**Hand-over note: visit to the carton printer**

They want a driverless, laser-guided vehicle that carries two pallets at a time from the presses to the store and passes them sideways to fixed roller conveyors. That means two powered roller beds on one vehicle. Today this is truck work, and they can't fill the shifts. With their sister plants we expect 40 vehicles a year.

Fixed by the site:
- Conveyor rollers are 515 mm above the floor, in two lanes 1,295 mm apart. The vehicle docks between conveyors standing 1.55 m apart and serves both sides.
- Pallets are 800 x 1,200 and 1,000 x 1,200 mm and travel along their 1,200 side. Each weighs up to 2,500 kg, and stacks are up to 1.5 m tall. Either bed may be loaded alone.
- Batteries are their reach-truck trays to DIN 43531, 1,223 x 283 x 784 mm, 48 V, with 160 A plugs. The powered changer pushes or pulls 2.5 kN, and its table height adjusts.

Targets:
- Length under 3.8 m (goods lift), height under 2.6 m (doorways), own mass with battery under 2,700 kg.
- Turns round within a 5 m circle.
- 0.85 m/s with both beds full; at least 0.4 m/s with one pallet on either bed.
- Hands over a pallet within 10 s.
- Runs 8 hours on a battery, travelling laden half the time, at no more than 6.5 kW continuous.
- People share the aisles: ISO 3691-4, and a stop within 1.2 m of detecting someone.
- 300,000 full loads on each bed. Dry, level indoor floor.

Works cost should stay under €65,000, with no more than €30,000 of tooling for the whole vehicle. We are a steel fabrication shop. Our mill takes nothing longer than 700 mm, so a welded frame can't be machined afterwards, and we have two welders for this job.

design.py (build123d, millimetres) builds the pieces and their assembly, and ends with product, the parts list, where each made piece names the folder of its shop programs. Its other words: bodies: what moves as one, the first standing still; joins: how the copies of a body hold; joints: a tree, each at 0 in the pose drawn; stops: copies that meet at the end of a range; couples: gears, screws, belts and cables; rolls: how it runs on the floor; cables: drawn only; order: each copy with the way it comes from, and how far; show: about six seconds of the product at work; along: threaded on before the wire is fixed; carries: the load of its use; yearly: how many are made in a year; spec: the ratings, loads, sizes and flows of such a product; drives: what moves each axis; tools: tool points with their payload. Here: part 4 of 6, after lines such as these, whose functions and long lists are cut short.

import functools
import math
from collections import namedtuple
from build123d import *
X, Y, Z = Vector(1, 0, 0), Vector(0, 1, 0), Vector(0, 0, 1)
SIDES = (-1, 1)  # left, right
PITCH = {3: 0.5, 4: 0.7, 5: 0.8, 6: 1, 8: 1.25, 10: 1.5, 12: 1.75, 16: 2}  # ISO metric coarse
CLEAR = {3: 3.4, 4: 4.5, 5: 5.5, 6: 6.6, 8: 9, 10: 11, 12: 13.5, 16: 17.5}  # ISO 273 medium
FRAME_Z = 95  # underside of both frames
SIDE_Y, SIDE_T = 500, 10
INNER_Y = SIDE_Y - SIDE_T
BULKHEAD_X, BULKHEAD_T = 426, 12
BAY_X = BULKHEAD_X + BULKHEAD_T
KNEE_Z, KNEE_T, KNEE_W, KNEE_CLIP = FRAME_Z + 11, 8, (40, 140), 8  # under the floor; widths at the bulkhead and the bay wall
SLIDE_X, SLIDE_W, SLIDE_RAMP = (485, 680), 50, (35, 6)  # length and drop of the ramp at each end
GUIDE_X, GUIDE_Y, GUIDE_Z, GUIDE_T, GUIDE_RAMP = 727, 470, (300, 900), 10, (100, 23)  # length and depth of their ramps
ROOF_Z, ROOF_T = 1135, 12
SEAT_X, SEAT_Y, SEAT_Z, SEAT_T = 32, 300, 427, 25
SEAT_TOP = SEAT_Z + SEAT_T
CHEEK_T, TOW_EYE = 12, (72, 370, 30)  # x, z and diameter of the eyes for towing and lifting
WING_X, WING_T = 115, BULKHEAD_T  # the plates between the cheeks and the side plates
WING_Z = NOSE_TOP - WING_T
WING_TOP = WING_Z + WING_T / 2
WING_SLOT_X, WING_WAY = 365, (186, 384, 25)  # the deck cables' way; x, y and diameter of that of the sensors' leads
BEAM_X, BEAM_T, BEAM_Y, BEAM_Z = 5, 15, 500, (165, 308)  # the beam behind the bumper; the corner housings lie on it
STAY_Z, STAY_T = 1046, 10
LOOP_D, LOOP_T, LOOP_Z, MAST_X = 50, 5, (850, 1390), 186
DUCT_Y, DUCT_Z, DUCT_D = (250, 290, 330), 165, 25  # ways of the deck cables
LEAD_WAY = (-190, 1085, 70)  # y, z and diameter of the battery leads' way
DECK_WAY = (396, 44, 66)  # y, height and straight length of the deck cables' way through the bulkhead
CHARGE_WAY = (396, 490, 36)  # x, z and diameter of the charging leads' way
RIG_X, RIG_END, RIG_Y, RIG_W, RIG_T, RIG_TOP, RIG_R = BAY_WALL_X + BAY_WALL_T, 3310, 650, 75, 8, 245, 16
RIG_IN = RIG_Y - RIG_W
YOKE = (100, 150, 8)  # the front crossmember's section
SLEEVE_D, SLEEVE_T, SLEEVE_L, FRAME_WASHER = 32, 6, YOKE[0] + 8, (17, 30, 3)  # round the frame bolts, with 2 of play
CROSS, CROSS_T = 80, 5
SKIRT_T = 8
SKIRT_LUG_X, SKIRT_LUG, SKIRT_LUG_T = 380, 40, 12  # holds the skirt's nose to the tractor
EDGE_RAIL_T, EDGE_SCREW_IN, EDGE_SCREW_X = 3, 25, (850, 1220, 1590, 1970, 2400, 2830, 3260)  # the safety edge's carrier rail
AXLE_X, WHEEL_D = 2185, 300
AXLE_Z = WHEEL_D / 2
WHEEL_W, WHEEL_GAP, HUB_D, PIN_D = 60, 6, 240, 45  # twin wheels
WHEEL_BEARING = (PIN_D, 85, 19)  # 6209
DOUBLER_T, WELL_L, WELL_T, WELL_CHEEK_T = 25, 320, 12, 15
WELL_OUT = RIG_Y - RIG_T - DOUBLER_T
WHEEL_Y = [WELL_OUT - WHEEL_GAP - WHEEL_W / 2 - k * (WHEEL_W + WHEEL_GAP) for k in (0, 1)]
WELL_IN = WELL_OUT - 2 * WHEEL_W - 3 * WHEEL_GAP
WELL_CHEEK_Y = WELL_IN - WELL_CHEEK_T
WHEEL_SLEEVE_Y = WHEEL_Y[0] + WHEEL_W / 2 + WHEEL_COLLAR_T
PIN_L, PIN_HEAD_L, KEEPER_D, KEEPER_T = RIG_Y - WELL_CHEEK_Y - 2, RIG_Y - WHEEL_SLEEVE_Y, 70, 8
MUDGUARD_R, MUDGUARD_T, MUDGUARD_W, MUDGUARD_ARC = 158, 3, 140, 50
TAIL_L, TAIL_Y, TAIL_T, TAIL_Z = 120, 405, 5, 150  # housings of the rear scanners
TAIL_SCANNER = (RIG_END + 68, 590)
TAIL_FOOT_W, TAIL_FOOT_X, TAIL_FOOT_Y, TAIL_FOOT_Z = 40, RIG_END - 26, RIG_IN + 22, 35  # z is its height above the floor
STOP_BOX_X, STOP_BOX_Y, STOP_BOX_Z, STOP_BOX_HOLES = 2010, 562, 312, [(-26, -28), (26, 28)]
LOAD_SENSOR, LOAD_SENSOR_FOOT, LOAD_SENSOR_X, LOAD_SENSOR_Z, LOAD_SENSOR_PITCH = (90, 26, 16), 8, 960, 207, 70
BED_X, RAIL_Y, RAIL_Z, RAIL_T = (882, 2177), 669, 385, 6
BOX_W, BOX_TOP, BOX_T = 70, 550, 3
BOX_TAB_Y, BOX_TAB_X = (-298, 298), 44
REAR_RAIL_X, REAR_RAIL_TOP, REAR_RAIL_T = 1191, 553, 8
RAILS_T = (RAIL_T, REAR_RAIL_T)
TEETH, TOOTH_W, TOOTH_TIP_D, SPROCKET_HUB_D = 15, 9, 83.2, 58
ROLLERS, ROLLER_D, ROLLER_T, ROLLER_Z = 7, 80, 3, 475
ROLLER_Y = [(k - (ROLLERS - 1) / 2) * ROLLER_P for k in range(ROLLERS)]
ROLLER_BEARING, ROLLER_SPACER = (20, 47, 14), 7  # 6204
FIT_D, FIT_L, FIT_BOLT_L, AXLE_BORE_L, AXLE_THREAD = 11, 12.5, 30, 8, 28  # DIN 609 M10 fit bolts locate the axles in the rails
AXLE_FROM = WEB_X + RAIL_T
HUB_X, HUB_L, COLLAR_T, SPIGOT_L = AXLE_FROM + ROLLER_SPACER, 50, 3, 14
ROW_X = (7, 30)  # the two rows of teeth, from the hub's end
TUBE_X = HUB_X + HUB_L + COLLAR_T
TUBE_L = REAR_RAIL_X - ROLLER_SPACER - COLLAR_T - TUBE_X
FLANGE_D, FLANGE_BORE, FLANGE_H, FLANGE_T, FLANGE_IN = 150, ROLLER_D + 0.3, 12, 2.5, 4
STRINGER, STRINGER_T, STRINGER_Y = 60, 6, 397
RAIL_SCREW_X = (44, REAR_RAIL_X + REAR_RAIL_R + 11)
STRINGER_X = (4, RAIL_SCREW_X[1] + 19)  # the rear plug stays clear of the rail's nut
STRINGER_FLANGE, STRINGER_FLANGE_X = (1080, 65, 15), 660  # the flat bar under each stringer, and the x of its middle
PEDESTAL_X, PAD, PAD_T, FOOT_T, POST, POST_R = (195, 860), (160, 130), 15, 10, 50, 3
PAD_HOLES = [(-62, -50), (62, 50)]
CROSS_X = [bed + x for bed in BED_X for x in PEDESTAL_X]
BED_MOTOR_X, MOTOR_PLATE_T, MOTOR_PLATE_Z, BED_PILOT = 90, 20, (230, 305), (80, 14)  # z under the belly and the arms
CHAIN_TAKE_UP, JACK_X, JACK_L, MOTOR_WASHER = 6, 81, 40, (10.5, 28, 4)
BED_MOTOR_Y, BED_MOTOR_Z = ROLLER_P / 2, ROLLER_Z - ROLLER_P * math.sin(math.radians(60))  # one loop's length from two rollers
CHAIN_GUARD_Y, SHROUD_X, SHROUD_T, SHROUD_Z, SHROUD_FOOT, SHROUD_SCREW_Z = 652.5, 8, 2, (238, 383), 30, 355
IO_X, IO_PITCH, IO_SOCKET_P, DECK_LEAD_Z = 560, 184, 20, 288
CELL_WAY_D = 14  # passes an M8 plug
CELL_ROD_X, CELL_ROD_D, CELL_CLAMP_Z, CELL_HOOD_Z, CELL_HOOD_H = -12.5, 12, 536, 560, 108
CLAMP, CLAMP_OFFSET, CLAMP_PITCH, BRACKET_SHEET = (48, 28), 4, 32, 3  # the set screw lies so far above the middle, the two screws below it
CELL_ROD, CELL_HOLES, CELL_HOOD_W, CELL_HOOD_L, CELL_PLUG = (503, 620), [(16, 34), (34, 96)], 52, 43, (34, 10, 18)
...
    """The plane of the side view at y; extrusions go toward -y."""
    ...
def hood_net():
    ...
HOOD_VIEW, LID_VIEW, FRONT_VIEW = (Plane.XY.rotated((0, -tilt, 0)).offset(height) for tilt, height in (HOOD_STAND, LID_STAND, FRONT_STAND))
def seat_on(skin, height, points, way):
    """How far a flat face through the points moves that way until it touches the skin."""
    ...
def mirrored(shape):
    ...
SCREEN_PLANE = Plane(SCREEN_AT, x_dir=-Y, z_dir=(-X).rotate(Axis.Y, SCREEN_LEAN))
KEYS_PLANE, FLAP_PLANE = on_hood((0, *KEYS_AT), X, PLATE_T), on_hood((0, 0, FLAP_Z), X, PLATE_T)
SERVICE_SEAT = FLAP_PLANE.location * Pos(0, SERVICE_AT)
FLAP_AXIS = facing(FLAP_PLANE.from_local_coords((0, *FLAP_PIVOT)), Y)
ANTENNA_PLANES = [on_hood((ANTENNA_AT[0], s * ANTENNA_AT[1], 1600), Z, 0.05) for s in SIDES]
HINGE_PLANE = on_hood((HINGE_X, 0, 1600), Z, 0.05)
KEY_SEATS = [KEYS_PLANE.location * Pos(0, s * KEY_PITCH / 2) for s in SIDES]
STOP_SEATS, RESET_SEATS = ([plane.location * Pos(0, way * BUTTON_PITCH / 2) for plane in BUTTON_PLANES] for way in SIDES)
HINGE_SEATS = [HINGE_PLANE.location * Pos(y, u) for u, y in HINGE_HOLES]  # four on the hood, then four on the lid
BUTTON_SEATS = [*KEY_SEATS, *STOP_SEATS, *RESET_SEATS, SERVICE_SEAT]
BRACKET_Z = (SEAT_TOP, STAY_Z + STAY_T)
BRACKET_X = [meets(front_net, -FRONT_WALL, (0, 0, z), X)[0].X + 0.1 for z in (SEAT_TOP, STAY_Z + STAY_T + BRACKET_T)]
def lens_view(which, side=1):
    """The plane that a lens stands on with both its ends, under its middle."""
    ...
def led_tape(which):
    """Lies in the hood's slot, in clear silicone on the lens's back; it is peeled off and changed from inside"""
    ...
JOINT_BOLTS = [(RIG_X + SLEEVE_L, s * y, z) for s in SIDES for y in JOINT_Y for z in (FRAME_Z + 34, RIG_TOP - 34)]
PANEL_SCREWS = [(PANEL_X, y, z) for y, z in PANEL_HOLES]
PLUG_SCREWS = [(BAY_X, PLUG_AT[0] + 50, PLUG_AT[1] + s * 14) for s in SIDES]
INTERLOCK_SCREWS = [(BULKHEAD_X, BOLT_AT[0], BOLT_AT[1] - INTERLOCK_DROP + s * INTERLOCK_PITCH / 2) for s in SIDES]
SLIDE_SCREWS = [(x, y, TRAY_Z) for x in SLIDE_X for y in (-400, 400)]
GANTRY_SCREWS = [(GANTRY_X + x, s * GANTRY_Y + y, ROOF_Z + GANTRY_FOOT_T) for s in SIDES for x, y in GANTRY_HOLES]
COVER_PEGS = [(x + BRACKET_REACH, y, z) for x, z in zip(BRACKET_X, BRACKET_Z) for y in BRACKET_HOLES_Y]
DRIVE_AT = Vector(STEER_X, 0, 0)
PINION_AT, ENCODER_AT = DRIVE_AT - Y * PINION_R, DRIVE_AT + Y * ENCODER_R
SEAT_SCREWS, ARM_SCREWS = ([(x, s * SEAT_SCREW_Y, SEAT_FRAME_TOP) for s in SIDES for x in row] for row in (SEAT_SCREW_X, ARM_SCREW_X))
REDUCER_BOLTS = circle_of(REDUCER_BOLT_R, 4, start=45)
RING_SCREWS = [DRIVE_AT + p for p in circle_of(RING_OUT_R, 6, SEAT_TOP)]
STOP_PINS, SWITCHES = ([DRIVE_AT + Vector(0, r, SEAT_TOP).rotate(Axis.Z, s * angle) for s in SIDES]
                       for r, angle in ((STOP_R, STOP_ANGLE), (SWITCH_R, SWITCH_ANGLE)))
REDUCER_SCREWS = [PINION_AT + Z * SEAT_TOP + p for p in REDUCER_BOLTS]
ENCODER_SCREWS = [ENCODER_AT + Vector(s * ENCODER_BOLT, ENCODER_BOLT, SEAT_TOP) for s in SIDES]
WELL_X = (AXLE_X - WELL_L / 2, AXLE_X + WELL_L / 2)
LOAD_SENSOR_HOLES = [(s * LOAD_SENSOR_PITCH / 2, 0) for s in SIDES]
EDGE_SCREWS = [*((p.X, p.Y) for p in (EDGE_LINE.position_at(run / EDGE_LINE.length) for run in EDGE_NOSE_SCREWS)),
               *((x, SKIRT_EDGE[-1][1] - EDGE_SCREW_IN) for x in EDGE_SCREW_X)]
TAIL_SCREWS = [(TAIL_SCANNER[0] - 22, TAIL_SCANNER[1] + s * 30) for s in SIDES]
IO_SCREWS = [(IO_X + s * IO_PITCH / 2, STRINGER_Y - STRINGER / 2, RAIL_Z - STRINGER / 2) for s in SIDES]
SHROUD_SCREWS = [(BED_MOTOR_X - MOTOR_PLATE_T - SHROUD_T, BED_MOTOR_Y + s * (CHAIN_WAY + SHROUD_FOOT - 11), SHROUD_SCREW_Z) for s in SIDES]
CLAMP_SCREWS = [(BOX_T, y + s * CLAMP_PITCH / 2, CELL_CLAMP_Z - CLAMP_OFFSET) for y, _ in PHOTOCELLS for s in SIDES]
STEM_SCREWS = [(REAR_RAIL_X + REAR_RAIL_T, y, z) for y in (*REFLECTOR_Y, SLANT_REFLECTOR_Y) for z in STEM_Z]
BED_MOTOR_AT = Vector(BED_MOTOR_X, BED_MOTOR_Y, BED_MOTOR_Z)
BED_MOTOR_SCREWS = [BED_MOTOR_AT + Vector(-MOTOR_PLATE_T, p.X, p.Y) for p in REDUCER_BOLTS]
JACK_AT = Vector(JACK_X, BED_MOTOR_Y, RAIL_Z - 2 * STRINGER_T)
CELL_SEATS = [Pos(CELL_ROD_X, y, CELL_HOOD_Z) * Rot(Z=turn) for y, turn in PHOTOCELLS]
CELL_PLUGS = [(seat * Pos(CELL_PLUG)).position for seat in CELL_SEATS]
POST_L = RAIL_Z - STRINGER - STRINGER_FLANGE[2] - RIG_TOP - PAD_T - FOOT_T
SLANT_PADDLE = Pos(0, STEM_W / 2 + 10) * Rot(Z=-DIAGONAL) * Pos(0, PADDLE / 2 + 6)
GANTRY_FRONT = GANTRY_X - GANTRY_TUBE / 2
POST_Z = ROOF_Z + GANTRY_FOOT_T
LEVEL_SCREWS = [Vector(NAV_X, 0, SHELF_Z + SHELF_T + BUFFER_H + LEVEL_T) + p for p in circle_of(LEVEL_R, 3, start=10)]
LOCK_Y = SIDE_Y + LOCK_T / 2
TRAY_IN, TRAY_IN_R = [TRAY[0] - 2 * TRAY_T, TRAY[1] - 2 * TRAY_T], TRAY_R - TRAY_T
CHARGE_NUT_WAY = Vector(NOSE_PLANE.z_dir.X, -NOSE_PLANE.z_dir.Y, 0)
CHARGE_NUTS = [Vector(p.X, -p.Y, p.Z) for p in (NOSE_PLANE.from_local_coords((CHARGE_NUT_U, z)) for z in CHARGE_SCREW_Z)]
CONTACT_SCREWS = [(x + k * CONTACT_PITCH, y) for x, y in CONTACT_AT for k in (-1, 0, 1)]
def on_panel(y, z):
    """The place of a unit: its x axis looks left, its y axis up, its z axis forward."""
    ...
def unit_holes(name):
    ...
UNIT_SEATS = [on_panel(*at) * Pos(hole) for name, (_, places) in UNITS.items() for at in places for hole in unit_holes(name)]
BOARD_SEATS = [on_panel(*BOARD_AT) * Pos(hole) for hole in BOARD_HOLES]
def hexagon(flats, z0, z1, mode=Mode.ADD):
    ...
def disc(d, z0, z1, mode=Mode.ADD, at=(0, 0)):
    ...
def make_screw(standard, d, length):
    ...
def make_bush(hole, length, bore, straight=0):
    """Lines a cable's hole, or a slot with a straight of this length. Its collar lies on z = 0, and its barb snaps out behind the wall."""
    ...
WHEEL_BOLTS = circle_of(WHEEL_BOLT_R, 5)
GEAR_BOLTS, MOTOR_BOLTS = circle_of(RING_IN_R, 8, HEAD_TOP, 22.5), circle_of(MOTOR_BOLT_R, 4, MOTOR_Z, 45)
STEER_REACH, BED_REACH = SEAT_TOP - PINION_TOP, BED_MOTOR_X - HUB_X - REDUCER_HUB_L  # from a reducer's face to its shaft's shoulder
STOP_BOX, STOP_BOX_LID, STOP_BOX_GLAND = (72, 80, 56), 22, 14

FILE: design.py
def make_stop_box():
    with BuildPart() as part:
        with BuildSketch(Plane.XZ):
            RectangleRounded(*STOP_BOX[:2], 5)
        extrude(amount=-STOP_BOX[2])
        with BuildSketch(lengthwise(STOP_BOX[2] - STOP_BOX_LID)):
            RectangleRounded(*STOP_BOX[:2], 5)
            RectangleRounded(STOP_BOX[0] - 2, STOP_BOX[1] - 2, 4, mode=Mode.SUBTRACT)
        extrude(amount=1, mode=Mode.SUBTRACT)  # the seam of its lid
        for s in SIDES:
            rods(22, 3, X * s, [(s * STOP_BOX[0] / 2, (STOP_BOX[2] - STOP_BOX_LID) / 2, 0)])  # blanking plugs
        rods(13, STOP_BOX_GLAND, -Y, [(0, 0, 0)])
        rods(4, 10, Y, [(x, 0, z) for x, z in STOP_BOX_HOLES], Mode.SUBTRACT)
    return part.part


BARREL = [(0, -52), (10.5, -52), (10.5, -24), (11, -24), (11, 0)]  # a panel button's M22 thread and contacts
FLUSH_CAP = [(14.5, 0), (14.5, 8, 2), (11.5, 8), (11.5, 6), (0, 6)]
SOCKET_RIM = [(SERVICE_COLLAR[0] / 2, 0), (SERVICE_COLLAR[0] / 2, SERVICE_COLLAR[1]), (8, SERVICE_COLLAR[1]), (8, -10), (0, -10)]
MUSHROOM = [(15, 0), (15, 4), (10, 5), (10, 9), (15, 11), (15, 24, 3), (0, 25)]


def make_button(profile):
    with BuildPart() as part:
        turned(profile)
    return part.part


def make_antenna():
    with BuildPart() as part:
        turned([(0, -16), (6, -16), (6, 0), (15, 0), (15, 4), (6, 14), (0, 14)])
        with Locations(Pos(0, 0, 10) * Rot(X=ANTENNA_LEAN)):
            Cone(4.5, 3.5, ANTENNA_H, align=(Align.CENTER, Align.CENTER, Align.MIN))
    return part.part


def make_display():
    with BuildPart() as part:
        with BuildSketch():
            RectangleRounded(BEZEL_NECK[0] - 4, BEZEL_NECK[1] - 4, 8)
        extrude(amount=-4)
        block(-94, 94, -72, 72, -34, 0)
        holes(4, Z, SCREEN_HOLES)
    return part.part


def hinge_leaf(way):
    """way is -1 for the leaf on the hood, which has the outer knuckles, the pin and the stop."""
    r, w = HINGE_PIN / 2, HINGE_W / 2
    with BuildPart() as part:
        block(-w, w, way * (r + 0.2), way * HINGE_LEAF, 0, HINGE_T)
        for x0, x1 in ([(-w, -50.1), (-9.9, 9.9), (50.1, w)] if way < 0 else [(-50, -10), (10, 50)]):
            rods(HINGE_PIN, x1 - x0, X, [(x0, 0, r)])
            block(x0, x1, 0, way * HINGE_PIN, 0, HINGE_T)
        rods(4 + 0.03 * way, HINGE_W, X, [(-w, 0, r)], Mode.ADD if way < 0 else Mode.SUBTRACT)
        if way < 0:
            block(-9.9, 9.9, -2, r - HINGE_T, r, 2 * r + 4)
        holes(CLEAR[4], Z, [(y, u, 0) for u, y in HINGE_HOLES])
    return part.part


def make_led_tape(which, side):
    return led_tape(which) if side > 0 else mirrored(led_tape(which))


POLE_H = 26


def make_cell():
    with BuildPart() as part:
        with BuildSketch():
            RectangleRounded(CELL[0] - 0.2, CELL[1] - 0.2, TRAY_IN_R)
        extrude(amount=CELL[2])
        rods(26, POLE_H, Z, [(0, s * CELL_POST, CELL[2]) for s in SIDES])
        rods(36, 14, Z, [(0, 0, CELL[2])])
    return part.part


def make_crimp_sleeve():
    """Its closed end is brazed to a contact strip."""
    bore, d, length = CRIMP
    with BuildPart() as part:
        turned([(0, 0), (d / 2, 0), (d / 2, length), (bore / 2, length), (bore / 2, 2), (0, 2)])
    return part.part


PLUG = (44, 190, 83)  # DIN 43589, 160 A, mated


def make_battery_connector():
    """The battery's plug and the vehicle's socket, each with its cable clamp, as one body"""
    with BuildPart() as part:
        with BuildSketch(Plane.YZ):
            RectangleRounded(*PLUG[1:], 8)
        extrude(amount=PLUG[0])
        holes(CLEAR[6], X, [(0, y - PLUG_AT[0], z - PLUG_AT[1]) for _, y, z in PLUG_SCREWS], PLUG[0])
    return part.part


BOLT_COLLAR = (20, 12, 20)  # its diameter, and where it lies in the housing when the bolt is out
INTERLOCK_PLUG = (0, -INTERLOCK_DROP - 35, INTERLOCK[2])


def make_battery_interlock():
    """Its z axis looks forward. Bistable: the bolt stays where it is without power, and a fitter's key draws it"""
    (w, h, deep), (collar, low, high) = INTERLOCK, BOLT_COLLAR
    with BuildPart() as part:
        for length, height in ((INTERLOCK_PITCH + 18, INTERLOCK_FOOT), (h, deep)):
            with BuildSketch(), Locations((0, -INTERLOCK_DROP)):
                RectangleRounded(w, length, 4)
            extrude(amount=height)
        rods(14, SOCKET_H, Z, [INTERLOCK_PLUG])
        hexagon(8, deep - 8, deep, Mode.SUBTRACT)
        disc(BOLT_D + 0.06, 0, low, Mode.SUBTRACT)
        disc(collar + 0.06, low, high + BOLT_STROKE, Mode.SUBTRACT)
        holes(CLEAR[6], Z, [(0, z - BOLT_AT[1], 0) for _, _, z in INTERLOCK_SCREWS])
    return part.part


def make_interlock_bolt():
    """Passes the bulkhead into the tray's side"""
    r, (collar, low, high) = BOLT_D / 2, BOLT_COLLAR
    with BuildPart() as part:
        turned([(0, -BOLT_REACH), (r - 2, -BOLT_REACH), (r, 3 - BOLT_REACH), (r, low), (collar / 2, low), (collar / 2, high), (0, high)])
    return part.part


def make_load_sensor():
    """Its two feet are clamped to bare steel, and it reads the strain between them"""
    length, w, high = LOAD_SENSOR
    with BuildPart() as part:
        with BuildSketch():
            RectangleRounded(length, w, 3)
        extrude(amount=LOAD_SENSOR_FOOT)
        block(-length / 4, length / 4, -w / 2, w / 2, 0, high)
        block(-length / 4, length / 4, -w / 2, w / 2, 0, 1, Mode.SUBTRACT)
        disc(10, high, high + SOCKET_H)
        holes(CLEAR[6], Z, LOAD_SENSOR_HOLES)
    return part.part


def make_unit(name):
    """With its studs, and its keyed sockets with their plugs in."""
    w, h, deep = UNITS[name][0]
    face = deep - SOCKET_H
    with BuildPart() as part:
        with BuildSketch():
            RectangleRounded(w, h, 4)
        extrude(amount=UNIT_FOOT)
        with BuildSketch():
            RectangleRounded(w, h - 4 * UNIT_EAR, 4)
        extrude(amount=face)
        for across, up in TERMINALS.get(name, {}).values():
            disc(17, face, face + 3, at=(-across, up))
            disc(8, face, deep, at=(-across, up))
        for across, up in PLUGS.get(name, {}).values():
            block(-across - 7, 7 - across, up - 6, up + 6, face, deep)
            block(1 - across, 4 - across, up + 6, up + 8, face, deep)
        holes(CLEAR[5], Z, unit_holes(name))
    return part.part


# ======== Where the pieces go ========

HERE = [Pos()]
FLIP = Rot(X=180)


def at_points(points, way, shift=(0, 0, 0)):
    return [facing(Vector(p) + Vector(shift), way) for p in points]


def on_beds(places):
    return [Pos(x, 0, 0) * place for x in BED_X for place in places]


def pair(x, y, z, left=Pos()):
    """A piece on the right, and its twin on the left, turned as given."""
    return [Pos(x, -y, z) * left, Pos(x, y, z)]


def behind(places, depth):
    """On the far side of what the places lie on."""
    return [place * Pos(Z=-depth) * FLIP for place in places]


def under_hood(places, radius):
    """For nuts that are drawn up against the hood's inside."""
    ring = lambda place: [(place * Pos(p)).position for p in circle_of(radius, 6, -20)]
    return [place * Pos(Z=seat_on(hood_net, -HOOD_WALL, ring(place), Plane(place).z_dir) - 20.02) * FLIP for place in places]


def outward(points):
    return [facing(p, Y * math.copysign(1, p[1])) for p in points]


def inward(points):
    return [facing(p, -Y * math.copysign(1, p[1])) for p in points]


def bed_axis(x, y, z):
    return Plane((x, y, z), x_dir=Y, z_dir=X).location


TURN = Rot(Z=180)
DRIVE = Pos(DRIVE_AT)
DRIVE_WHEEL = facing(DRIVE_AT + Z * AXLE_Z, Y)
STEER_MOTOR = Pos(PINION_AT + Z * SEAT_TOP)
ENCODER = Pos(ENCODER_AT + Z * SEAT_TOP)
MESH, ENCODER_MESH = (Rot(Z=180 / teeth) for teeth in (PINION_TEETH, ENCODER_TEETH))
LOAD_WHEELS = outward([(AXLE_X, s * y, AXLE_Z) for s in SIDES for y in WHEEL_Y])
ROLLER_AXES = [bed_axis(0, y, ROLLER_Z) for y in ROLLER_Y]
BED_MOTOR = bed_axis(*BED_MOTOR_AT)
MOTOR_AFTER = ROLLERS // 2 + 1  # the chains run from roller to roller, and by way of the motor after this many
CHAIN_AXES = [*ROLLER_AXES[:MOTOR_AFTER], bed_axis(0, BED_MOTOR_Y, BED_MOTOR_Z), *ROLLER_AXES[MOTOR_AFTER:]]
PHASES = [180 - 90 / TEETH + 180 / TEETH * (k % 2) for k in range(ROLLERS + 1)]
SPROCKETS = [axis * Pos(Z=HUB_X) * Rot(Z=phase) for axis, phase in zip(CHAIN_AXES, PHASES)]
MOTOR_SPROCKET = SPROCKETS[MOTOR_AFTER]
SKIRT_LUGS = pair(SKIRT_LUG_X, INNER_Y - SKIRT_LUG / 2, FRAME_Z)
RAIL_BOLTS = on_beds([Pos(x, s * STRINGER_Y, RAIL_Z + t) for x, t in zip(RAIL_SCREW_X, RAILS_T) for s in SIDES])
FEET = [Pos(x, s * STRINGER_Y, RIG_TOP) for x in CROSS_X for s in SIDES]
REFLECTOR_SEATS = [Pos(REAR_RAIL_X + REAR_RAIL_T, y, REFLECTOR_Z) for y in (*REFLECTOR_Y, SLANT_REFLECTOR_Y)]
PADDLES = [*REFLECTOR_SEATS[:2], REFLECTOR_SEATS[2] * SLANT_PADDLE]
STOP_BOXES = pair(STOP_BOX_X, STOP_BOX_Y, STOP_BOX_Z, TURN)
SCANNERS = [Pos(SCANNER_AT[0], s * SCANNER_AT[1], SCANNER_Z) * Rot(Z=90 - s * (90 - SCANNER_TURN)) for s in SIDES]
NAV = Pos(NAV_X, 0, SHELF_Z + SHELF_T + BUFFER_H + LEVEL_T + PLINTH_H)
CELL_Z = TRAY_Z + TRAY_T
CELL_X = [TRAY_X - TRAY_IN[0] / 2 + CELL[0] * (k + 0.5) for k in range(CELL_ROWS[0])]
CELL_Y = [CELL[1] * (k - (CELL_ROWS[1] - 1) / 2) - PACKING[1] / 2 for k in range(CELL_ROWS[1])]
CHARGE_FACE = Plane((BLOCK_AT[0], -CHARGE_Y, BLOCK_AT[1]), x_dir=X, z_dir=-Y).location
INTERLOCK_SEAT = Pos(X=PANEL_T) * on_panel(*BOLT_AT)
STRIP_Z = BLOCK[2] - CONTACT_SUNK
ANTENNAS = [plane.location for plane in ANTENNA_PLANES]
SIDE_SENSORS = pair(*SIDE_SENSOR_AT)
COVER_SEATS = [(POCKET_X, s * COVER_SCREW_AT[0], COVER_SCREW_AT[1]) for s in SIDES]
STEER_PINION = Pos(PINION_AT + Z * PINION_Z) * MESH
CORNER_STUD_AT = [(BEAM_X, s * y, z) for s in SIDES for y, z in CORNER_STUDS]
JACK_HEAD = Pos(JACK_X, BED_MOTOR_Y, BED_MOTOR_Z + (BED_PILOT[0] - PILOT_PLAY) / 2 + JACK_L)


def roller_ends(inset):
    return [place for axis in ROLLER_AXES for place in (axis * Pos(Z=AXLE_FROM + inset), axis * Pos(Z=REAR_RAIL_X - inset) * FLIP)]


def chain_place(k):
    """Each loop lies either way up, as its rollers meet the teeth."""
    a, b = (axis.position for axis in CHAIN_AXES[k:k + 2])
    heading = math.degrees(math.atan2(b.Z - a.Z, b.Y - a.Y))
    upright = round((PHASES[k] - heading - PHASES[0]) * TEETH / 180) % 2 == 0
    return CHAIN_AXES[k] * Pos(Z=HUB_X + ROW_X[k % 2]) * Rot(Z=heading) * (Pos() if upright else FLIP)


AT = {
    "Column": pair(0, INNER_Y - SIDE_T / 2, 0),
    "Cheek": pair(0, SEAT_Y + CHEEK_T / 2, 0),
    "Wing": [Pos(Z=WING_Z) * side for side in (FLIP, Pos())],
    "Knee": [Pos(Z=KNEE_Z) * side for side in (FLIP, Pos())],
    "Cover lug": pair(0, COVER_SCREW_AT[0], 0),
    "Tray guide": [Pos(Z=z) for z in GUIDE_Z],
    "Skirt lug": SKIRT_LUGS,
    "Loop grommet": [DRIVE * Pos(Z=z) for z in LOOP_Z],
    "Battery stop": [Pos(X=x) for x in SLIDE_X],
    "Frame washer": at_points(JOINT_BOLTS, X),
    "Arm washer": at_points(ARM_SCREWS, Z, Z * ARM_T),
    "Slide": [Pos(x, 0, TRAY_Z) for x in SLIDE_X],
    "Front web": pair(RIG_X, RIG_IN + RIG_T / 2, FRAME_Z),
    "Rear web": pair(WELL_X[1] + WELL_T, RIG_IN + RIG_T / 2, FRAME_Z),
    "End cap": [p for x in (RIG_X + RIG_T / 2, RIG_END - RIG_T / 2) for p in pair(x, RIG_Y - RIG_T, FRAME_Z, TURN)],
    "Well plate": [p for x in (WELL_X[0] - WELL_T / 2, WELL_X[1] + WELL_T / 2) for p in pair(x, WELL_OUT, FRAME_Z, TURN)],
    "Doubler": pair(AXLE_X, WELL_OUT + DOUBLER_T / 2, AXLE_Z),
    "Well cheek": pair(AXLE_X, WELL_IN - WELL_CHEEK_T / 2, AXLE_Z),
    "Mudguard": pair(AXLE_X, WELL_CHEEK_Y + MUDGUARD_W / 2, AXLE_Z),
    "Skirt": [Pos(Z=FRAME_Z - SKIRT_T / 2) * side for side in (FLIP, Pos())],
    "Front crossmember": [Pos(RIG_X + YOKE[0] / 2, 0, (FRAME_Z + RIG_TOP) / 2)],
    "Crossmember": [Pos(x, 0, RIG_TOP - CROSS / 2) for x in (*CROSS_X[:2], CROSS_X[3], RIG_END - CROSS / 2)],
    "Bolt sleeve": at_points(JOINT_BOLTS, X),
    "Axle crossmember": [Pos(CROSS_X[2], 0, RIG_TOP - CROSS / 2)],
    "Pad": FEET,
    "Load sensor": [Plane((LOAD_SENSOR_X, s * RIG_IN, LOAD_SENSOR_Z), x_dir=X, z_dir=-Y * s).location for s in SIDES],
    "Tail wall": [Pos(RIG_END, 0, (RIG_TOP - TAIL_T + TAIL_Z) / 2) * side for side in (FLIP, Pos())],
    "Tail top": [Pos(Z=RIG_TOP - TAIL_T / 2) * side for side in (FLIP, Pos())],
    "Tail foot": pair(TAIL_FOOT_X, TAIL_FOOT_Y, FRAME_Z - SKIRT_T),
    "Stop bracket": STOP_BOXES, "Stop box": STOP_BOXES,
    "Stop box button": [box * facing(Y * STOP_BOX[2], Y) for box in STOP_BOXES],
    "Rear scanner": pair(*TAIL_SCANNER, RIG_TOP - TAIL_T),
    "Wheel hub": LOAD_WHEELS, "Load tyre": LOAD_WHEELS, "Bearing spacer": LOAD_WHEELS,
    "Wheel bearing": [wheel * Pos(Z=z) for wheel in LOAD_WHEELS for z in (-WHEEL_W / 2, WHEEL_W / 2 - WHEEL_BEARING[2])],
    "Wheel spacer": outward([(AXLE_X, s * (y - (WHEEL_W + WHEEL_GAP) / 2), AXLE_Z) for s in SIDES for y in WHEEL_Y]),
    **{name: outward([(AXLE_X, s * y, AXLE_Z) for s in SIDES]) for name, y in (("Wheel sleeve", WHEEL_SLEEVE_Y), ("Wheel pin", RIG_Y))},
    "Keeper": inward([(AXLE_X, s * WELL_CHEEK_Y, AXLE_Z) for s in SIDES]),

    "Hood": [HOOD_VIEW.location], "Lid": [LID_VIEW.location], "Front cover": [FRONT_VIEW.location],
    **{f"{name} {which} lens": [lens_view(which, s).location] for name, s in zip(("Left", "Right"), SIDES) for which in LIGHTS},
    **{name: on_beds(HERE) for name in ("Drive rail", "Rear rail", "Chain cover", "Chain wall", "Chain sill", "Motor plate",
                                        "Sprocket shroud")},
    "Chain guard": on_beds(pair(0, CHAIN_GUARD_Y, 0)),

    "Shroud nut": on_beds(at_points(SHROUD_SCREWS, -X)),
    "Rail nut": on_beds(behind([Pos(x, s * STRINGER_Y, RAIL_Z) for x in RAIL_SCREW_X for s in SIDES], STRINGER_T)),
    "Left stringer": on_beds([Pos(0, -STRINGER_Y, RAIL_Z - STRINGER / 2)]),
    "Right stringer": on_beds([Pos(0, STRINGER_Y, RAIL_Z - STRINGER / 2)]),
    "Stringer flange": on_beds(pair(STRINGER_FLANGE_X, STRINGER_Y, RAIL_Z - STRINGER - STRINGER_FLANGE[2] / 2)),
    "Tube plug": on_beds([facing((x, s * STRINGER_Y, RAIL_Z - STRINGER / 2), X * way) for s in SIDES for x, way in zip(STRINGER_X, SIDES)]),
    "Foot": [foot * Pos(Z=PAD_T) for foot in FEET],
    "Post": [foot * Pos(Z=PAD_T + FOOT_T + POST_L / 2) for foot in FEET],
    "Roller tube": on_beds([axis * Pos(Z=TUBE_X) for axis in ROLLER_AXES]),
    "Roller axle": on_beds(roller_ends(0)[::2]),
    "Sprocket hub": on_beds([place for place in SPROCKETS if place is not MOTOR_SPROCKET]),
    "Bearing housing": on_beds(roller_ends(ROLLER_SPACER)[1::2]),
    "Guide flange": on_beds([place for axis in ROLLER_AXES
                             for place in (axis * Pos(Z=TUBE_X + FLANGE_IN), axis * Pos(Z=TUBE_X + TUBE_L - FLANGE_IN) * FLIP)]),
    "Axle spacer": on_beds(roller_ends(0)),
    "Hub bearing": on_beds(roller_ends(ROLLER_SPACER)[::2]), "Roller bearing": on_beds(roller_ends(ROLLER_SPACER)[1::2]),
    "Chain": on_beds([chain_place(k) for k in range(ROLLERS)]),
    "Motor sprocket": on_beds([MOTOR_SPROCKET]),
    **{name: on_beds([BED_MOTOR]) for name in ("Bed reducer", "Bed stator", "Bed rotor")},
    "Bed shaft": on_beds([MOTOR_SPROCKET * Pos(Z=BED_MOTOR_X - HUB_X)]),
    "Reducer key": [hub * Pos(Z=REDUCER_HUB_L / 2) for hub in (*on_beds([MOTOR_SPROCKET]), STEER_PINION)],
    "End washer": behind([*on_beds([MOTOR_SPROCKET]), STEER_PINION], 0),
    "Motor washer": on_beds(at_points(BED_MOTOR_SCREWS, -X)),
    "Jack nut": on_beds([Pos(JACK_AT)]),
    "Axle screw": on_beds([end * Pos(Z=-t) * FLIP for end, t in zip(roller_ends(0), RAILS_T * ROLLERS)]),
    "Sensor clamp": on_beds([Pos(CELL_ROD_X, y, CELL_CLAMP_Z) for y, _ in PHOTOCELLS]),
    "Sensor rod": on_beds([Pos(CELL_ROD_X, y, CELL_ROD[0]) for y, _ in PHOTOCELLS]),
    "Sensor hood": on_beds(CELL_SEATS), "Photocell": on_beds(CELL_SEATS),
    "Reflector bracket": on_beds(REFLECTOR_SEATS[:2]), "Slant bracket": on_beds(REFLECTOR_SEATS[2:]), "Reflector": on_beds(PADDLES),
    "IO box": on_beds([Pos(IO_X, *IO_SCREWS[0][1:])]),

    **{name: [DRIVE] for name in ("Gearbox", "Input pinion", "Traction stator", "Traction rotor", "Brake", "Motor encoder",
                                  "Inner slewing ring", "Outer slewing ring", "Lead clamp")},
    "Key": [DRIVE * Pos(Z=MOTOR_KEY_Z)],
    **{name: [DRIVE_WHEEL] for name in ("Wheel shaft", "Drive rim", "Drive tyre")},
    **{name: [STEER_MOTOR] for name in ("Steering reducer", "Steering rotor")},
    "Steering stator": [STEER_MOTOR * Rot(Z=-90)],
    "Layshaft": [DRIVE * Pos(Y=LOBE_Y)],
    "Steering gear": [DRIVE * Pos(Z=HEAD_TOP)],
    "Steering shaft": [STEER_MOTOR * MESH],
    "Steering pinion": [STEER_PINION],
    "Angle encoder": [ENCODER], "Encoder shaft": [ENCODER * ENCODER_MESH],
    "Encoder pinion": [Pos(ENCODER_AT + Z * ENCODER_Z) * ENCODER_MESH],
    "Pinion pin": [Pos(ENCODER_AT + Z * (ENCODER_Z + ENCODER_PIN_Z)) * ENCODER_MESH * Rot(Y=90)],
    "Stop pin": at_points(STOP_PINS, Z, -Z * SEAT_T),
    "Limit switch": at_points(SWITCHES, Z), "Switch nut": at_points(SWITCHES, Z),

    "Corner top": [Pos(Z=BUMPER_TOP - CORNER_T / 2) * side for side in (FLIP, Pos())],
    "Scanner bracket": [scanner * Pos(0, -SCANNER_BACK, -SCANNER_Z) for scanner in SCANNERS],
    "Front scanner": SCANNERS,
    "Corner stud": at_points(CORNER_STUD_AT, X), "Corner nut": at_points(CORNER_STUD_AT, X, X * BEAM_T),
    "Hanger": pair(0, SEAT_Y + CHEEK_T + GUARD_T / 2, 0),

    "Gantry foot": pair(GANTRY_X, GANTRY_Y, ROOF_Z),
    "Left gantry post": [Pos(GANTRY_X, -GANTRY_Y, POST_Z)], "Right gantry post": [Pos(GANTRY_X, GANTRY_Y, POST_Z)],
    "Gantry bar": [Pos(GANTRY_X, 0, GANTRY_TOP - GANTRY_TUBE / 2)],
    "Gusset": pair(GANTRY_FRONT, GUSSET_Y, 0), "Shelf strap": pair(GANTRY_X, SHELF_Y - STRAP_W / 2, GANTRY_TOP),
    "Levelling buffer": at_points(LEVEL_SCREWS, Z, -Z * (LEVEL_T + BUFFER_H)),
    "Level plate": [NAV * Pos(Z=-PLINTH_H - LEVEL_T)], "Plinth": [NAV * Pos(Z=-PLINTH_H)],
    **{name: [NAV] for name in ("Laser base", "Laser body", "Laser window", "Laser cap")},

    "Tray bottom": [Pos(TRAY_X, 0, TRAY_Z)],
    "Tray side": [Pos(TRAY_X + s * (TRAY[0] - TRAY_T) / 2, 0, TRAY_Z) for s in SIDES],
    "Tray end": pair(TRAY_X, TRAY[1] / 2, TRAY_Z, TURN),
    "Cell": [Pos(x, y, CELL_Z) for x in CELL_X for y in CELL_Y],
    "Side packing": [Pos(TRAY_X + (TRAY_IN[0] - PACKING[0]) / 2, -PACKING[1] / 2, CELL_Z)],
    "End packing": [Pos(TRAY_X, CELL[1] * CELL_ROWS[1] / 2, CELL_Z)],
    "Tray clip": [Pos(TRAY_X - (TRAY[0] - TRAY_T) / 2, y, TRAY_Z + TRAY[2]) for y in TRAY_CLIP_Y],
    "Lock bar": [Pos(Y=-LOCK_Y)],
    "Lock grip": [facing((LOCK_X[0] + 70, -SIDE_Y - LOCK_T - GRIP_D / 2, LOCK_Z), X)],
    "Battery connector": [Pos(BAY_X, *PLUG_AT)],
    "Battery interlock": [INTERLOCK_SEAT], "Interlock bolt": [INTERLOCK_SEAT],
    "Charge lid": [Pos(Z=CHARGE_Z[0]), Pos(Z=CHARGE_Z[1] - CHARGE_T)],
    "Insulator": [CHARGE_FACE],
    "Contact strip": [CHARGE_FACE * Pos(x, y, STRIP_Z) for x, y in CONTACT_AT],
    "Crimp sleeve": behind([CHARGE_FACE * Pos(x + CONTACT_LEAD_X, y, STRIP_Z) for x, y in CONTACT_AT], 0),
    "Clinch nut": at_points(CHARGE_NUTS, CHARGE_NUT_WAY) + behind([CHARGE_FACE * Pos(hole) for hole in BLOCK_HOLES], CHARGE_T),

    **{name: [on_panel(*at) for at in places] for name, (_, places) in UNITS.items()},
    "Board spacer": BOARD_SEATS,
    "Relay board": [on_panel(*BOARD_AT) * Pos(Z=BOARD_LIFT)],

    "Lower bracket": [Pos(BRACKET_X[0], 0, BRACKET_Z[0])],
    "Upper bracket": [Pos(BRACKET_X[1], 0, BRACKET_Z[1] + BRACKET_T) * FLIP],
    "Pocket sleeve": at_points(COVER_SEATS, -X), "Cover washer": at_points(COVER_SEATS, -X, -X * POCKET_SLEEVE[2]),
    "Side sensor": SIDE_SENSORS,
    "Cover stud": inward([(x, s * (SIDE_Y + COVER_T), z) for s in SIDES for x, z in COVER_STUDS]),
    "Cover nut": inward([(x, s * INNER_Y, z) for s in SIDES for x, z in COVER_STUDS]),
    "Lug sleeve": inward([(x, s * INNER_Y, z) for s in SIDES for x, z in LUG_HOLES]),
    "Display": [SCREEN_PLANE.location],
    "Power button": KEY_SEATS[:1], "Key button": KEY_SEATS[1:], "Stop button": STOP_SEATS, "Reset button": RESET_SEATS,
    "Flap": [FLAP_PLANE.location], "Flap pin": [FLAP_AXIS], "Service socket": [SERVICE_SEAT],
    "Ring nut": under_hood(BUTTON_SEATS, 14.5),
    "Antenna": ANTENNAS, "Antenna nut": under_hood(ANTENNAS, 10.4),
    "Fixed leaf": [HINGE_PLANE.location], "Lid leaf": [HINGE_PLANE.location],
    "Hinge nut": under_hood(HINGE_SEATS, 4.1),
}

# Screws in metal that have no lock nut go in with medium thread locker.
SCREWS = {  # standard, thread, length, places
    "Skirt bolt": ("ISO4017", 10, 20, behind(SKIRT_LUGS, SKIRT_T)),
    "Frame bolt": ("ISO4017", 16, 130, at_points(JOINT_BOLTS, X, X * FRAME_WASHER[2])),
    "Seat screw": ("ISO4762", 12, 40, at_points(SEAT_SCREWS, Z)),
    "Arm screw": ("ISO4762", 8, 25, at_points(ARM_SCREWS, Z, Z * (ARM_T + ARM_WASHER[2]))),
    "Edge screw": ("ISO7380", 5, 10, at_points([(x, s * y, FRAME_Z - SKIRT_T - EDGE_RAIL_T) for s in SIDES for x, y in EDGE_SCREWS], -Z)),
    "Slide screw": ("ISO10642", 6, 20, at_points(SLIDE_SCREWS, Z)),
    "Load sensor screw": ("ISO4762", 6, 16, [sensor * Pos(x, y, LOAD_SENSOR_FOOT) for sensor in AT["Load sensor"] for x, y in LOAD_SENSOR_HOLES]),
    "Keeper screw": ("ISO4017", 16, 35, [keeper * Pos(Z=KEEPER_T) for keeper in AT["Keeper"]]),
    "Stop box screw": ("ISO4762", 4, 12, [box * facing((x, -BRACKET_SHEET, z), -Y) for box in STOP_BOXES for x, z in STOP_BOX_HOLES]),
    "Rear scanner screw": ("ISO7380", 5, 12, at_points([(x, s * y, RIG_TOP) for s in SIDES for x, y in TAIL_SCREWS], Z)),
    "Foot bolt": ("ISO4017", 12, 25, [foot * Pos(x, y, PAD_T + FOOT_T) for foot in FEET for x, y in PAD_HOLES]),
    "Rail bolt": ("ISO4017", 12, 30, RAIL_BOLTS),
    "Shroud screw": ("ISO4762", 6, 30, on_beds(at_points(SHROUD_SCREWS, X, X * (SHROUD_T + MOTOR_PLATE_T)))),
    "Bed motor screw": ("ISO4017", 10, 40, [washer * Pos(Z=MOTOR_WASHER[2]) for washer in AT["Motor washer"]]),
    "Jack screw": ("ISO4017", 8, JACK_L, on_beds([JACK_HEAD])),
    "Hub screw": ("ISO4017", 12, 25, [washer * Pos(Z=WASHER_T) for washer in AT["End washer"]]),
    "Chain cover screw": ("ISO7380", 6, 10, on_beds([Pos(BOX_TAB_X, y, BOX_TOP) for y in BOX_TAB_Y])),
    "Clamp screw": ("ISO7380", 5, 12, on_beds(at_points(CLAMP_SCREWS, X))),
    "Rod set screw": ("ISO4026", 5, 6, on_beds(at_points([(CELL_ROD_X - CELL_ROD_D / 2 + 0.03 - 6, y, CELL_CLAMP_Z + CLAMP_OFFSET)
            for y, _ in PHOTOCELLS], -X))),
    "Photocell screw": ("ISO7380", 4, 10, on_beds([seat * facing((x, CELL_HOOD_W / 2, z), Y) for seat in CELL_SEATS
            for x, z in CELL_HOLES])),
    "Stem screw": ("ISO4762", 6, 10, on_beds(at_points(STEM_SCREWS, X, X * STEM_T))),
    "Reflector screw": ("ISO7380", 4, 10, on_beds([paddle * facing((-REFLECTOR_T, 0, z), -X) for paddle in PADDLES
            for z in REFLECTOR_HOLES])),
    "IO box screw": ("ISO4762", 5, 10, on_beds(at_points(IO_SCREWS, -Y, -Y * 3))),
    "Wheel bolt": ("ISO4017", 12, 35, behind([DRIVE_WHEEL * Pos(p) for p in WHEEL_BOLTS], -WHEEL_WEB[0])),
    "Gear screw": ("ISO4762", 10, 90, at_points(GEAR_BOLTS, Z, DRIVE_AT + Z * (GEAR_W + RING_H))),
    "Motor screw": ("ISO4762", 8, 30, at_points(MOTOR_BOLTS, Z, DRIVE_AT + Z * MOTOR_FOOT)),
    "Ring screw": ("ISO4762", 10, 45, at_points(RING_SCREWS, Z)),
    "Reducer screw": ("ISO4762", 8, 35, at_points(REDUCER_SCREWS, Z, Z * REDUCER_FOOT)),
    "Encoder screw": ("ISO4762", 5, 16, at_points(ENCODER_SCREWS, Z, Z * 6)),
    "Lead clamp screw": ("ISO4762", 5, 12, [DRIVE * Pos(x, y, BRAKE_TOP + LOOP_T) for x, y in LEAD_CLAMP_HOLES]),
    "Stop pin screw": ("ISO4762", 16, 50, at_points(STOP_PINS, Z)),
    "Bumper screw": ("ISO7380", 10, 20, at_points([(0, y, z) for y, z in BUMPER_HOLES], -X)),
    "Corner screw": ("ISO7380", 6, 16, at_points([(BEAM_X - CORNER_T, s * y, z) for s in SIDES for y, z in CORNER_HOLES], -X)),
    "Front scanner screw": ("ISO4762", 6, 12, [scanner * facing((x, -SCANNER_BACK - CORNER_T / 2, z), -Y) for scanner in SCANNERS
            for x, z in SCANNER_HOLES]),
    "Hanger screw": ("ISO4762", 10, 20, outward([(x, s * (SEAT_Y + CHEEK_T + GUARD_T), z) for s in SIDES for x, z in HANGER_HOLES])),
    "Gantry screw": ("ISO4762", 8, 20, at_points(GANTRY_SCREWS, Z)),
    "Levelling screw": ("ISO4762", 6, 30, at_points(LEVEL_SCREWS, Z)),
    "Laser screw": ("ISO4762", 6, 45, behind([NAV * Pos(hole) for hole in NAV_HOLES], PLINTH_H + LEVEL_T)),
    "Lock screw": ("ISO4762", 8, 16, outward([(x, -SIDE_Y - LOCK_T, z) for x, z in LOCK_HOLES])),
    "Interlock screw": ("ISO4762", 6, 16, at_points(INTERLOCK_SCREWS, -X, -X * INTERLOCK_FOOT)),
    "Connector screw": ("ISO4762", 6, 55, at_points(PLUG_SCREWS, X, X * PLUG[0])),
    "Charge box screw": ("ISO4762", 6, 12, at_points([(CHARGE_SCREW_X, -SIDE_Y - CHARGE_T, z) for z in CHARGE_SCREW_Z], -Y)
                         + at_points(CHARGE_NUTS, -CHARGE_NUT_WAY, -CHARGE_NUT_WAY * (COVER_T + CHARGE_T))),
    "Insulator screw": ("ISO10642", 6, 25, [CHARGE_FACE * Pos(x, y, BLOCK[2]) for x, y in BLOCK_HOLES]),
    "Strip screw": ("ISO10642", 5, 16, [CHARGE_FACE * Pos(x, y, STRIP_Z + CONTACT[2]) for x, y in CONTACT_SCREWS]),
    "Panel screw": ("ISO4762", 8, 20, at_points(PANEL_SCREWS, -X)),
    "Unit screw": ("ISO4762", 5, 12, [seat * Pos(Z=UNIT_FOOT) for seat in UNIT_SEATS]),
    "Board screw": ("ISO4762", 3, 6, [seat * Pos(Z=BOARD_LIFT + BOARD[2]) for seat in BOARD_SEATS]),
    "Cover screw": ("ISO4762", 6, 30, [washer * Pos(Z=COVER_WASHER[2]) for washer in AT["Cover washer"]]),
    "Cover peg": ("ISO4026", 6, 16, at_points(COVER_PEGS, Z, Z * COVER_PEG_H)),
    "Side sensor screw": ("ISO4762", 4, 12, [sensor * facing((ARM_T, 0, z), X) for sensor in SIDE_SENSORS for z in SIDE_SENSOR_HOLES]),
    "Hood screw": ("ISO4762", 6, 25, inward([(x, s * (INNER_Y - LUG_T), z) for s in SIDES for x, z in LUG_HOLES])),
    "Display screw": ("TAPPING", 3.5, 16, behind([SCREEN_PLANE.location * Pos(hole) for hole in SCREEN_HOLES], 4)),
    "Hinge screw": ("ISO7380", 4, 12, [seat * Pos(Z=HINGE_T) for seat in HINGE_SEATS]),
}
BUSHES = {  # hole, length, bore, straight of a slot, places
    "Deck bush": (DECK_WAY[1], BULKHEAD_T, 41, DECK_WAY[2], [Plane((BAY_X, DECK_WAY[0], DUCT_Z), x_dir=Y, z_dir=X).location,
                                                             Plane((WING_SLOT_X, DECK_WAY[0], WING_TOP), x_dir=Y, z_dir=Z).location]),
    "Wing bush": (WING_WAY[2], WING_T, 22, pair(*WING_WAY[:2], WING_TOP)),
    "Yoke bush": (DUCT_D, YOKE[0], 22, at_points([(RIG_X + YOKE[0], y, DUCT_Z) for y in DUCT_Y], X)),
    "Duct bush": (DUCT_D, CROSS, 22, [member * facing((CROSS / 2, y, 0), X) for member in AT["Crossmember"] + AT["Axle crossmember"]
                                      for y in DUCT_Y]),
    "Gantry bush": (GANTRY_WAY_D, GANTRY_T, 17, at_points([*((GANTRY_FRONT, s * GANTRY_Y, GANTRY_INLET_Z) for s in SIDES),
            (GANTRY_FRONT, GANTRY_OUTLET_Y, GANTRY_OUTLET_Z)], -X)),
    "Photocell bush": (CELL_WAY_D, BOX_T, 11, on_beds([Pos(p.X, p.Y, BOX_TOP) for p in CELL_PLUGS])),
    "Stay bush": (LOOP_D, STAY_T, 46, [DRIVE * Pos(Z=STAY_Z + STAY_T)]),
    "Battery bush": (LEAD_WAY[2], BULKHEAD_T, 65, at_points([(BAY_X, *LEAD_WAY[:2])], X)),
    "Charging bush": (CHARGE_WAY[2], SIDE_T, 33, at_points([(CHARGE_WAY[0], -INNER_Y, CHARGE_WAY[1])], Y))}
AT |= {name: row[-1] for name, row in (SCREWS | BUSHES).items()}
AT |= {f"{which} bearing {ring} ring": AT[f"{which} bearing"] for which in ("Wheel", "Hub", "Roller") for ring in ("inner", "outer")}


def placed(name, piece):
    return [place * piece for place in AT.get(name, HERE)]


def bushes(name):
    return placed(name, make_bush(*BUSHES[name][:-1]))


def screws(name):
    return placed(name, make_screw(*SCREWS[name][:3]))


# ======== The product ========

def every(*names):
    return [f"{name}-{k + 1}" for name in names for k in range(len(AT.get(name, HERE)))]


def share(k, of, *names):
    """The copies that belong to number k of so many like units."""
    return [copy for name in names for copies in [every(name)] for copy in copies[k * len(copies) // of:(k + 1) * len(copies) // of]]


def tapped_holes(d, depth, way, points, male=False, pitch=None):
    return [{"male": male, "d": d, "pitch": pitch or PITCH[d], "from": list(Vector(p)), "to": list(Vector(p) + way * depth)}
            for p in points]


def bought(name, grams, finish, threads=(), **more):
    return {"bought": name, "grams": grams, "finish": finish, **({"threads": threads} if threads else {}), **more}


GREY, BLACK = "#58595b paint", "#262728 paint"

MADE = {  # material and finish
    ("structural steel S355", GREY): [
        "Right side plate", "Left side plate", "Bulkhead", "Battery floor", "Bay wall", "Column", "Rear wall", "Roof", "Drive seat",
        "Cheek", "Wing", "Knee", "Cover lug", "Tray guide", "Front beam", "Cover stay",
        "Right outrigger", "Left outrigger", "Front web", "Rear web", "End cap", "Well plate", "Doubler", "Well cheek", "Skirt",
        "Front crossmember", "Crossmember", "Axle crossmember", "Pad",
        "Left stringer", "Right stringer", "Post", "Foot", "Motor plate", "Skirt lug", "Seat frame", "Bolt sleeve", "Battery stop",
        "Lock catch", "Stringer flange", "Tail foot"],
    ("structural steel S355", BLACK): ["Rear rail", "Reflector bracket", "Slant bracket"],
    ("mild steel S235", GREY): [
        "Loop mast", "Mudguard", "Tail wall", "Tail top", "Stop bracket", "Bumper", "Right corner wall", "Left corner wall", "Corner top",
        "Scanner bracket",
        "Left gantry post", "Right gantry post", "Gantry bar", "Gantry foot", "Shelf", "Shelf rim", "Shelf strap", "Gusset", "Level plate",
        "Tray side", "Tray end", "Tray bottom", "Lock bar", "Lock grip", "Charge box", "Charge lid", "Sensor hood", "Sensor rod"],
    ("mild steel S235", BLACK): ["Guard plate", "Hanger", "Drive rail", "Chain cover", "Chain wall", "Chain guard",
                                 "Chain sill", "Sprocket shroud", "Right sensor arm", "Left sensor arm"],
    ("mild steel S235", "zinc steel"): ["Roller tube", "Bearing housing", "Guide flange", "Axle spacer", "Keeper", "Wheel spacer",
                                        "Bearing spacer", "End washer", "Lower bracket", "Upper bracket", "Lead clamp"],
    ("case-hardening steel 16MnCr5", "zinc steel"): ["Sprocket hub"],
    ("structural steel S355", "#f09a28 paint"): ["Wheel hub"],
    ("steel C45", "steel"): ["Roller axle", "Motor sprocket", "Stop pin", "Steering gear", "Encoder pinion", "Wheel sleeve"],
    ("alloy steel 42CrMo4", "steel"): ["Wheel pin", "Steering pinion"],
    ("steel DC01", GREY): ["Right side cover", "Left side cover"],
    ("aluminium 5052-H32", "aluminium"): ["Panel"],
    ("aluminium 6061-T6", "aluminium"): ["Sensor clamp"],
    ("aluminium 6061-T6", GREY): ["Plinth"],
    ("copper", "copper"): ["Contact strip"],
    ("acetal (POM)", "#5a5b5d plastic"): ["Insulator", "Slide"],
    ("PP", "black plastic"): ["Side packing", "End packing"],
    ("ABS", GREY): ["Hood", "Lid"],
    ("ABS", "#ececec plastic"): ["Front cover"],
    ("PA12", "#38393a plastic"): ["Finger cup", "Flap", "Flap seat", "Key panel", "Right hood lug", "Left hood lug", "Nose lug"],
    ("PA12", "#ececec plastic"): ["Bezel"],
    ("PA12", "#c4c8cc plastic"): ["Right pocket", "Left pocket"],
    ("PA12", "#f4ee10 plastic"): ["Right button plate", "Left button plate"],
    ("PC", "#f4ee10 plastic"): ["Right front lens", "Left front lens", "Right rear lens", "Left rear lens"],
    ("FR4", "green plastic"): ["Relay board"]}

GEARBOX = "spur and bevel gearbox 24:1 for a 300 mm drive wheel, 3600 kg"
TRACTION = "AC induction motor 48 V 4 kW 1500 rpm with 60 N m spring brake, hand release and SIL 2 encoder with two outputs"
STEERING = "planetary gearbox 56:1, size 115 with long bearing nose, and servo motor 48 V 750 W 3000 rpm"
CONVEYING = "planetary gearbox 64:1, size 115, with servo motor 48 V 750 W 3000 rpm and holding brake"
SLEWING = "sealed four-point slewing ring bearing 190 x 320 x 45"
DRIVE_TYRE = "drive wheel 300 x 110, polyurethane on steel"
ANGLE, LASER = "multi-turn absolute encoder 58 mm on a bearing neck, CAN, 24 V", "navigation laser scanner 360 degrees 24 V 10 W"
BOLT_LOCK = "safety bolt interlock with bistable motor actuator, 24 V, stroke 20, holds 10 kN, with key release"
HINGE = "torque hinge 170 mm, 4 N m, with a stop at 90 degrees"
EDGE = "safety contact edge 50 x 43, 8k2, in its aluminium carrier rail, bent and drilled to order"
IRON, MOTOR, ORANGE = "#3c4a5a paint", "#1e1e20 paint", "#f09a28 plastic"
BUTTON_THREAD = tapped_holes(22, 24, -Z, [(0, 0, 0)], True, 1.5)
shaft_thread = lambda reach: tapped_holes(12, REDUCER_THREAD, Z, [(0, 0, 0.5 - reach - REDUCER_HUB_L)])
BOUGHT = {
    **{name: {"bought": f"{standard} {'M' * (d in PITCH)}{d}x{length}"} for name, (standard, d, length, _) in SCREWS.items()},
    **{name: bought(f"snap-in cable bush {hole} x {length}", round(hole * (length + 4) / 160) + 1, "black plastic", material="PA6")
       for name, (hole, length, *_) in BUSHES.items()},
    "Loop grommet": bought("split cable grommet 50 mm for six leads", 35, "black rubber", material="rubber EPDM"),
    "Crimp sleeve": bought("closed copper crimp sleeve 35 mm2", 8, "copper", material="copper"),
    "Tube plug": bought("ribbed plug for square tube 60 x 60", 18, "black plastic", material="LDPE"),
    "Lug sleeve": bought("compression limiter 6.6 x 11 x 16", 8, "zinc steel"),
    "Pocket sleeve": bought("compression limiter 9 x 13 x 16", 9, "zinc steel"),
    "Cover washer": bought("heavy washer DIN 7349 for M6, 6.4 x 17 x 3", 5, "zinc steel"),
    "Cover stud": {"bought": "STUD M6x20"}, "Cover nut": {"bought": "ISO7040 M6"}, "Hinge nut": {"bought": "ISO10511 M4"},
    "Rail nut": {"bought": "ISO7040 M12"}, "Clinch nut": {"bought": "CLINCH M6"}, "Shroud nut": {"bought": "CLINCH M6"},
    "Antenna nut": {"bought": "ISO4035 M12x1"}, "Switch nut": {"bought": "ISO4035 M12x1"},
    "Ring nut": bought("ring nut M22 x 1.5", 4, "black plastic", tapped_holes(22, 5, Z, [(0, 0, 0)], pitch=1.5)),
    "Board spacer": bought("hexagon spacer M3 x 10, male and female", 2, "brass",
                           tapped_holes(3, 6, -Z, [(0, 0, 0)], True) + tapped_holes(3, 7, -Z, [(0, 0, BOARD_LIFT)])),
    "Key": bought("parallel key DIN 6885 A 6 x 6 x 32", 9, "steel"),
    "Reducer key": bought("parallel key DIN 6885 A 10 x 8 x 45", 27, "steel"),
    "Axle screw": bought("hexagon fit bolt DIN 609 M10 x 30, 8.8", 31, "blackened steel",
                         tapped_holes(10, FIT_BOLT_L - FIT_L - 0.5, Z, [(0, 0, -FIT_BOLT_L)], True)),
    "Frame washer": {"bought": "ISO7089 M16"}, "Arm washer": {"bought": "ISO7089 M8"}, "Jack nut": {"bought": "ISO4035 M8"},
    "Motor washer": bought("hardened washer DIN 6340 for M10, 10.5 x 28 x 4", 17, "blackened steel"),
    "Corner stud": bought("weld stud ISO 13918 M8 x 30", 10, "steel", tapped_holes(8, CORNER_STUD_L - 2, Z, [(0, 0, 2)], True)),
    "Corner nut": {"bought": "ISO7040 M8"},
    "Pinion pin": bought("coiled spring pin ISO 8750 3 x 28", 1.3, "blackened steel"),
    "Flap pin": bought("coiled spring pin ISO 8750 2 x 36, stainless", 0.7, "steel"),
    "Tray clip": bought("edge protector clip 30 mm for 4 mm plate", 3, "black plastic", material="PA6"),
    **{f"Hub bearing {ring} ring": bought("sealed double-row ball bearing 4204-2RS, 20 x 47 x 18", grams, "steel")
       for ring, grams in (("inner", 45), ("outer", 95))},
    "Roller bearing inner ring": {"bought": "BEARING 6204"}, "Roller bearing outer ring": {"bought": "BEARING 6204"},
    "Wheel bearing inner ring": bought("sealed ball bearing 6209-2RS, 45 x 85 x 19", 150, "steel"),
    "Wheel bearing outer ring": bought("sealed ball bearing 6209-2RS, 45 x 85 x 19", 270, "steel"),
    # The band is sold about 0.3 under size; it is drawn as stretched over the hub's knurl
    "Load tyre": bought("press-on tyre 300 x 60, bore 240, polyurethane on a steel band", 4200, ORANGE),
    "Chain": bought("roller chain ISO 606 10B-1, 40 links", 600, "blackened steel"),
    "Gearbox": bought(GEARBOX, 40000, IRON, tapped_holes(10, 22, -Z, GEAR_BOLTS) + tapped_holes(8, 22, -Z, MOTOR_BOLTS)),
    "Input pinion": bought(GEARBOX, 550, "steel"), "Layshaft": bought(GEARBOX, 3500, "steel"),
    "Wheel shaft": bought(GEARBOX, 8000, "steel", tapped_holes(12, OUTPUT_FLANGE_T, Z, [p + Z * WHEEL_WEB[1] for p in WHEEL_BOLTS])),
    "Drive rim": bought(DRIVE_TYRE, 10500, "blackened steel"), "Drive tyre": bought(DRIVE_TYRE, 3900, ORANGE),
    "Traction stator": bought(TRACTION, 24000, MOTOR), "Traction rotor": bought(TRACTION, 11000, "steel"),
    "Brake": bought(TRACTION, 4800, "blackened steel", tapped_holes(5, 12, -Z, [(*hole, BRAKE_TOP) for hole in LEAD_CLAMP_HOLES])),
    "Motor encoder": bought(TRACTION, 250, "aluminium"),
    "Inner slewing ring": bought(SLEWING, 6800, "steel"),
    "Outer slewing ring": bought(SLEWING, 8900, "steel", tapped_holes(10, RING_H, Z, circle_of(RING_OUT_R, 6, RING_Z + RING_STEP))),
    "Steering reducer": bought(STEERING, 5200, "aluminium"),
    "Steering shaft": bought(STEERING, 2800, "steel", shaft_thread(STEER_REACH)),
    "Steering stator": bought(STEERING, 2300, MOTOR), "Steering rotor": bought(STEERING, 900, "steel"),
    "Bed reducer": bought(CONVEYING, 4800, "aluminium", tapped_holes(10, REDUCER_FOOT, Z, REDUCER_BOLTS)),
    "Bed shaft": bought(CONVEYING, 2300, "steel", shaft_thread(BED_REACH)),
    "Bed stator": bought(CONVEYING, 2900, MOTOR), "Bed rotor": bought(CONVEYING, 900, "steel"),
    "Angle encoder": bought(ANGLE, 420, "aluminium"), "Encoder shaft": bought(ANGLE, 80, "steel"),
    "Limit switch": bought("inductive proximity switch M12 x 1 x 100, range 4 mm, 24 V", 50, "chrome",
                           tapped_holes(12, SWITCH_L - 6, Z, [(0, 0, HEAD_TOP + 6 - SEAT_TOP)], True, 1)),
    "Front scanner": bought("safety laser scanner 270 degrees 24 V 8 W", 1200, "#3a3a3c plastic",
                            tapped_holes(6, 12, Y, [(x, CORNER_T / 2 - SCANNER_BACK, z) for x, z in SCANNER_HOLES])),
    "Rear scanner": bought("compact safety laser scanner 275 degrees 24 V 4 W", 670, "#f0e020 plastic",
                           tapped_holes(5, 10, -Z, [(x - TAIL_SCANNER[0], y - TAIL_SCANNER[1], 0) for x, y in TAIL_SCREWS])),
    "Side sensor": bought("laser curtain sensor 24 V 3 W", 180, "#3a3a3c plastic",
                          tapped_holes(4, 10, -X, [(0, 0, z) for z in SIDE_SENSOR_HOLES])),
    **{f"{side} safety edge": bought(EDGE, 4200, "#55544f rubber", material="rubber EPDM") for side in ("Left", "Right")},
    **{f"{side} edge rail": bought(EDGE, 1600, "aluminium", material="aluminium 6063-T6") for side in ("Left", "Right")},
    "Laser base": bought(LASER, 300, "#1c62c8 plastic", tapped_holes(6, 14, Z, NAV_HOLES)),
    "Laser body": bought(LASER, 400, "#66686a plastic"),
    "Laser window": bought(LASER, 80, "#c8403c plastic"), "Laser cap": bought(LASER, 40, "#66686a plastic"),
    "Levelling buffer": bought("rubber spacer 24 x 6.6 x 21", 9, "black rubber", material="rubber"),  # drawn as squeezed to 18
    "Photocell": bought("retro-reflective photocell 24 V with a fixed lead and M8 plug", 100, "#2a6f9c plastic",
                        tapped_holes(4, 10, -Y, [(x, CELL_HOOD_W / 2 - BRACKET_SHEET, z) for x, z in CELL_HOLES])),
    "Reflector": bought("prism reflector 84 x 84", 45, "#d4d4d4 plastic"),
    "IO box": bought("safety input module, three M8 and five M12 sockets, CAN, 24 V", 260, "#e0c020 plastic"),
    "Stop box": bought("emergency stop station with cable gland, two NC contacts", 170, "#f0e020 plastic",
                       tapped_holes(4, 10, Y, [(x, 0, z) for x, z in STOP_BOX_HOLES])),
    "Stop box button": bought("emergency stop station with cable gland, two NC contacts", 40, "#d81e1e plastic"),
    "Stop button": bought("emergency stop button M22, two NC contacts", 60, "#d81e1e plastic", BUTTON_THREAD),
    "Reset button": bought("mushroom push button M22, one NO contact", 50, "#38393a plastic", BUTTON_THREAD),
    "Key button": bought("flush push button M22, one NO contact", 35, "#2f62c0 plastic", BUTTON_THREAD),
    "Power button": bought("latching flush push button M22, push on and push off, one NO contact", 35, "#2f62c0 plastic", BUTTON_THREAD),
    "Service socket": bought("keyed panel socket M22, 12 pins, for the hand control", 40, "#303030 plastic", BUTTON_THREAD),
    "Antenna": bought("WLAN antenna 2.4 and 5 GHz, M12 stud", 40, "#303030 plastic", tapped_holes(12, 16, -Z, [(0, 0, 0)], True, 1)),
    "Display": bought("touch display 8.4 inch 24 V 8 W, rear mounting", 900, "#0c0c0c plastic"),
    "Fixed leaf": bought(HINGE, 110, GREY), "Lid leaf": bought(HINGE, 80, GREY),
    **{f"{side} {which} LED tape": bought("amber LED tape 24 V, 8 W a metre", 15, "#f4ee10 plastic") for side in ("Left", "Right")
       for which in LIGHTS},
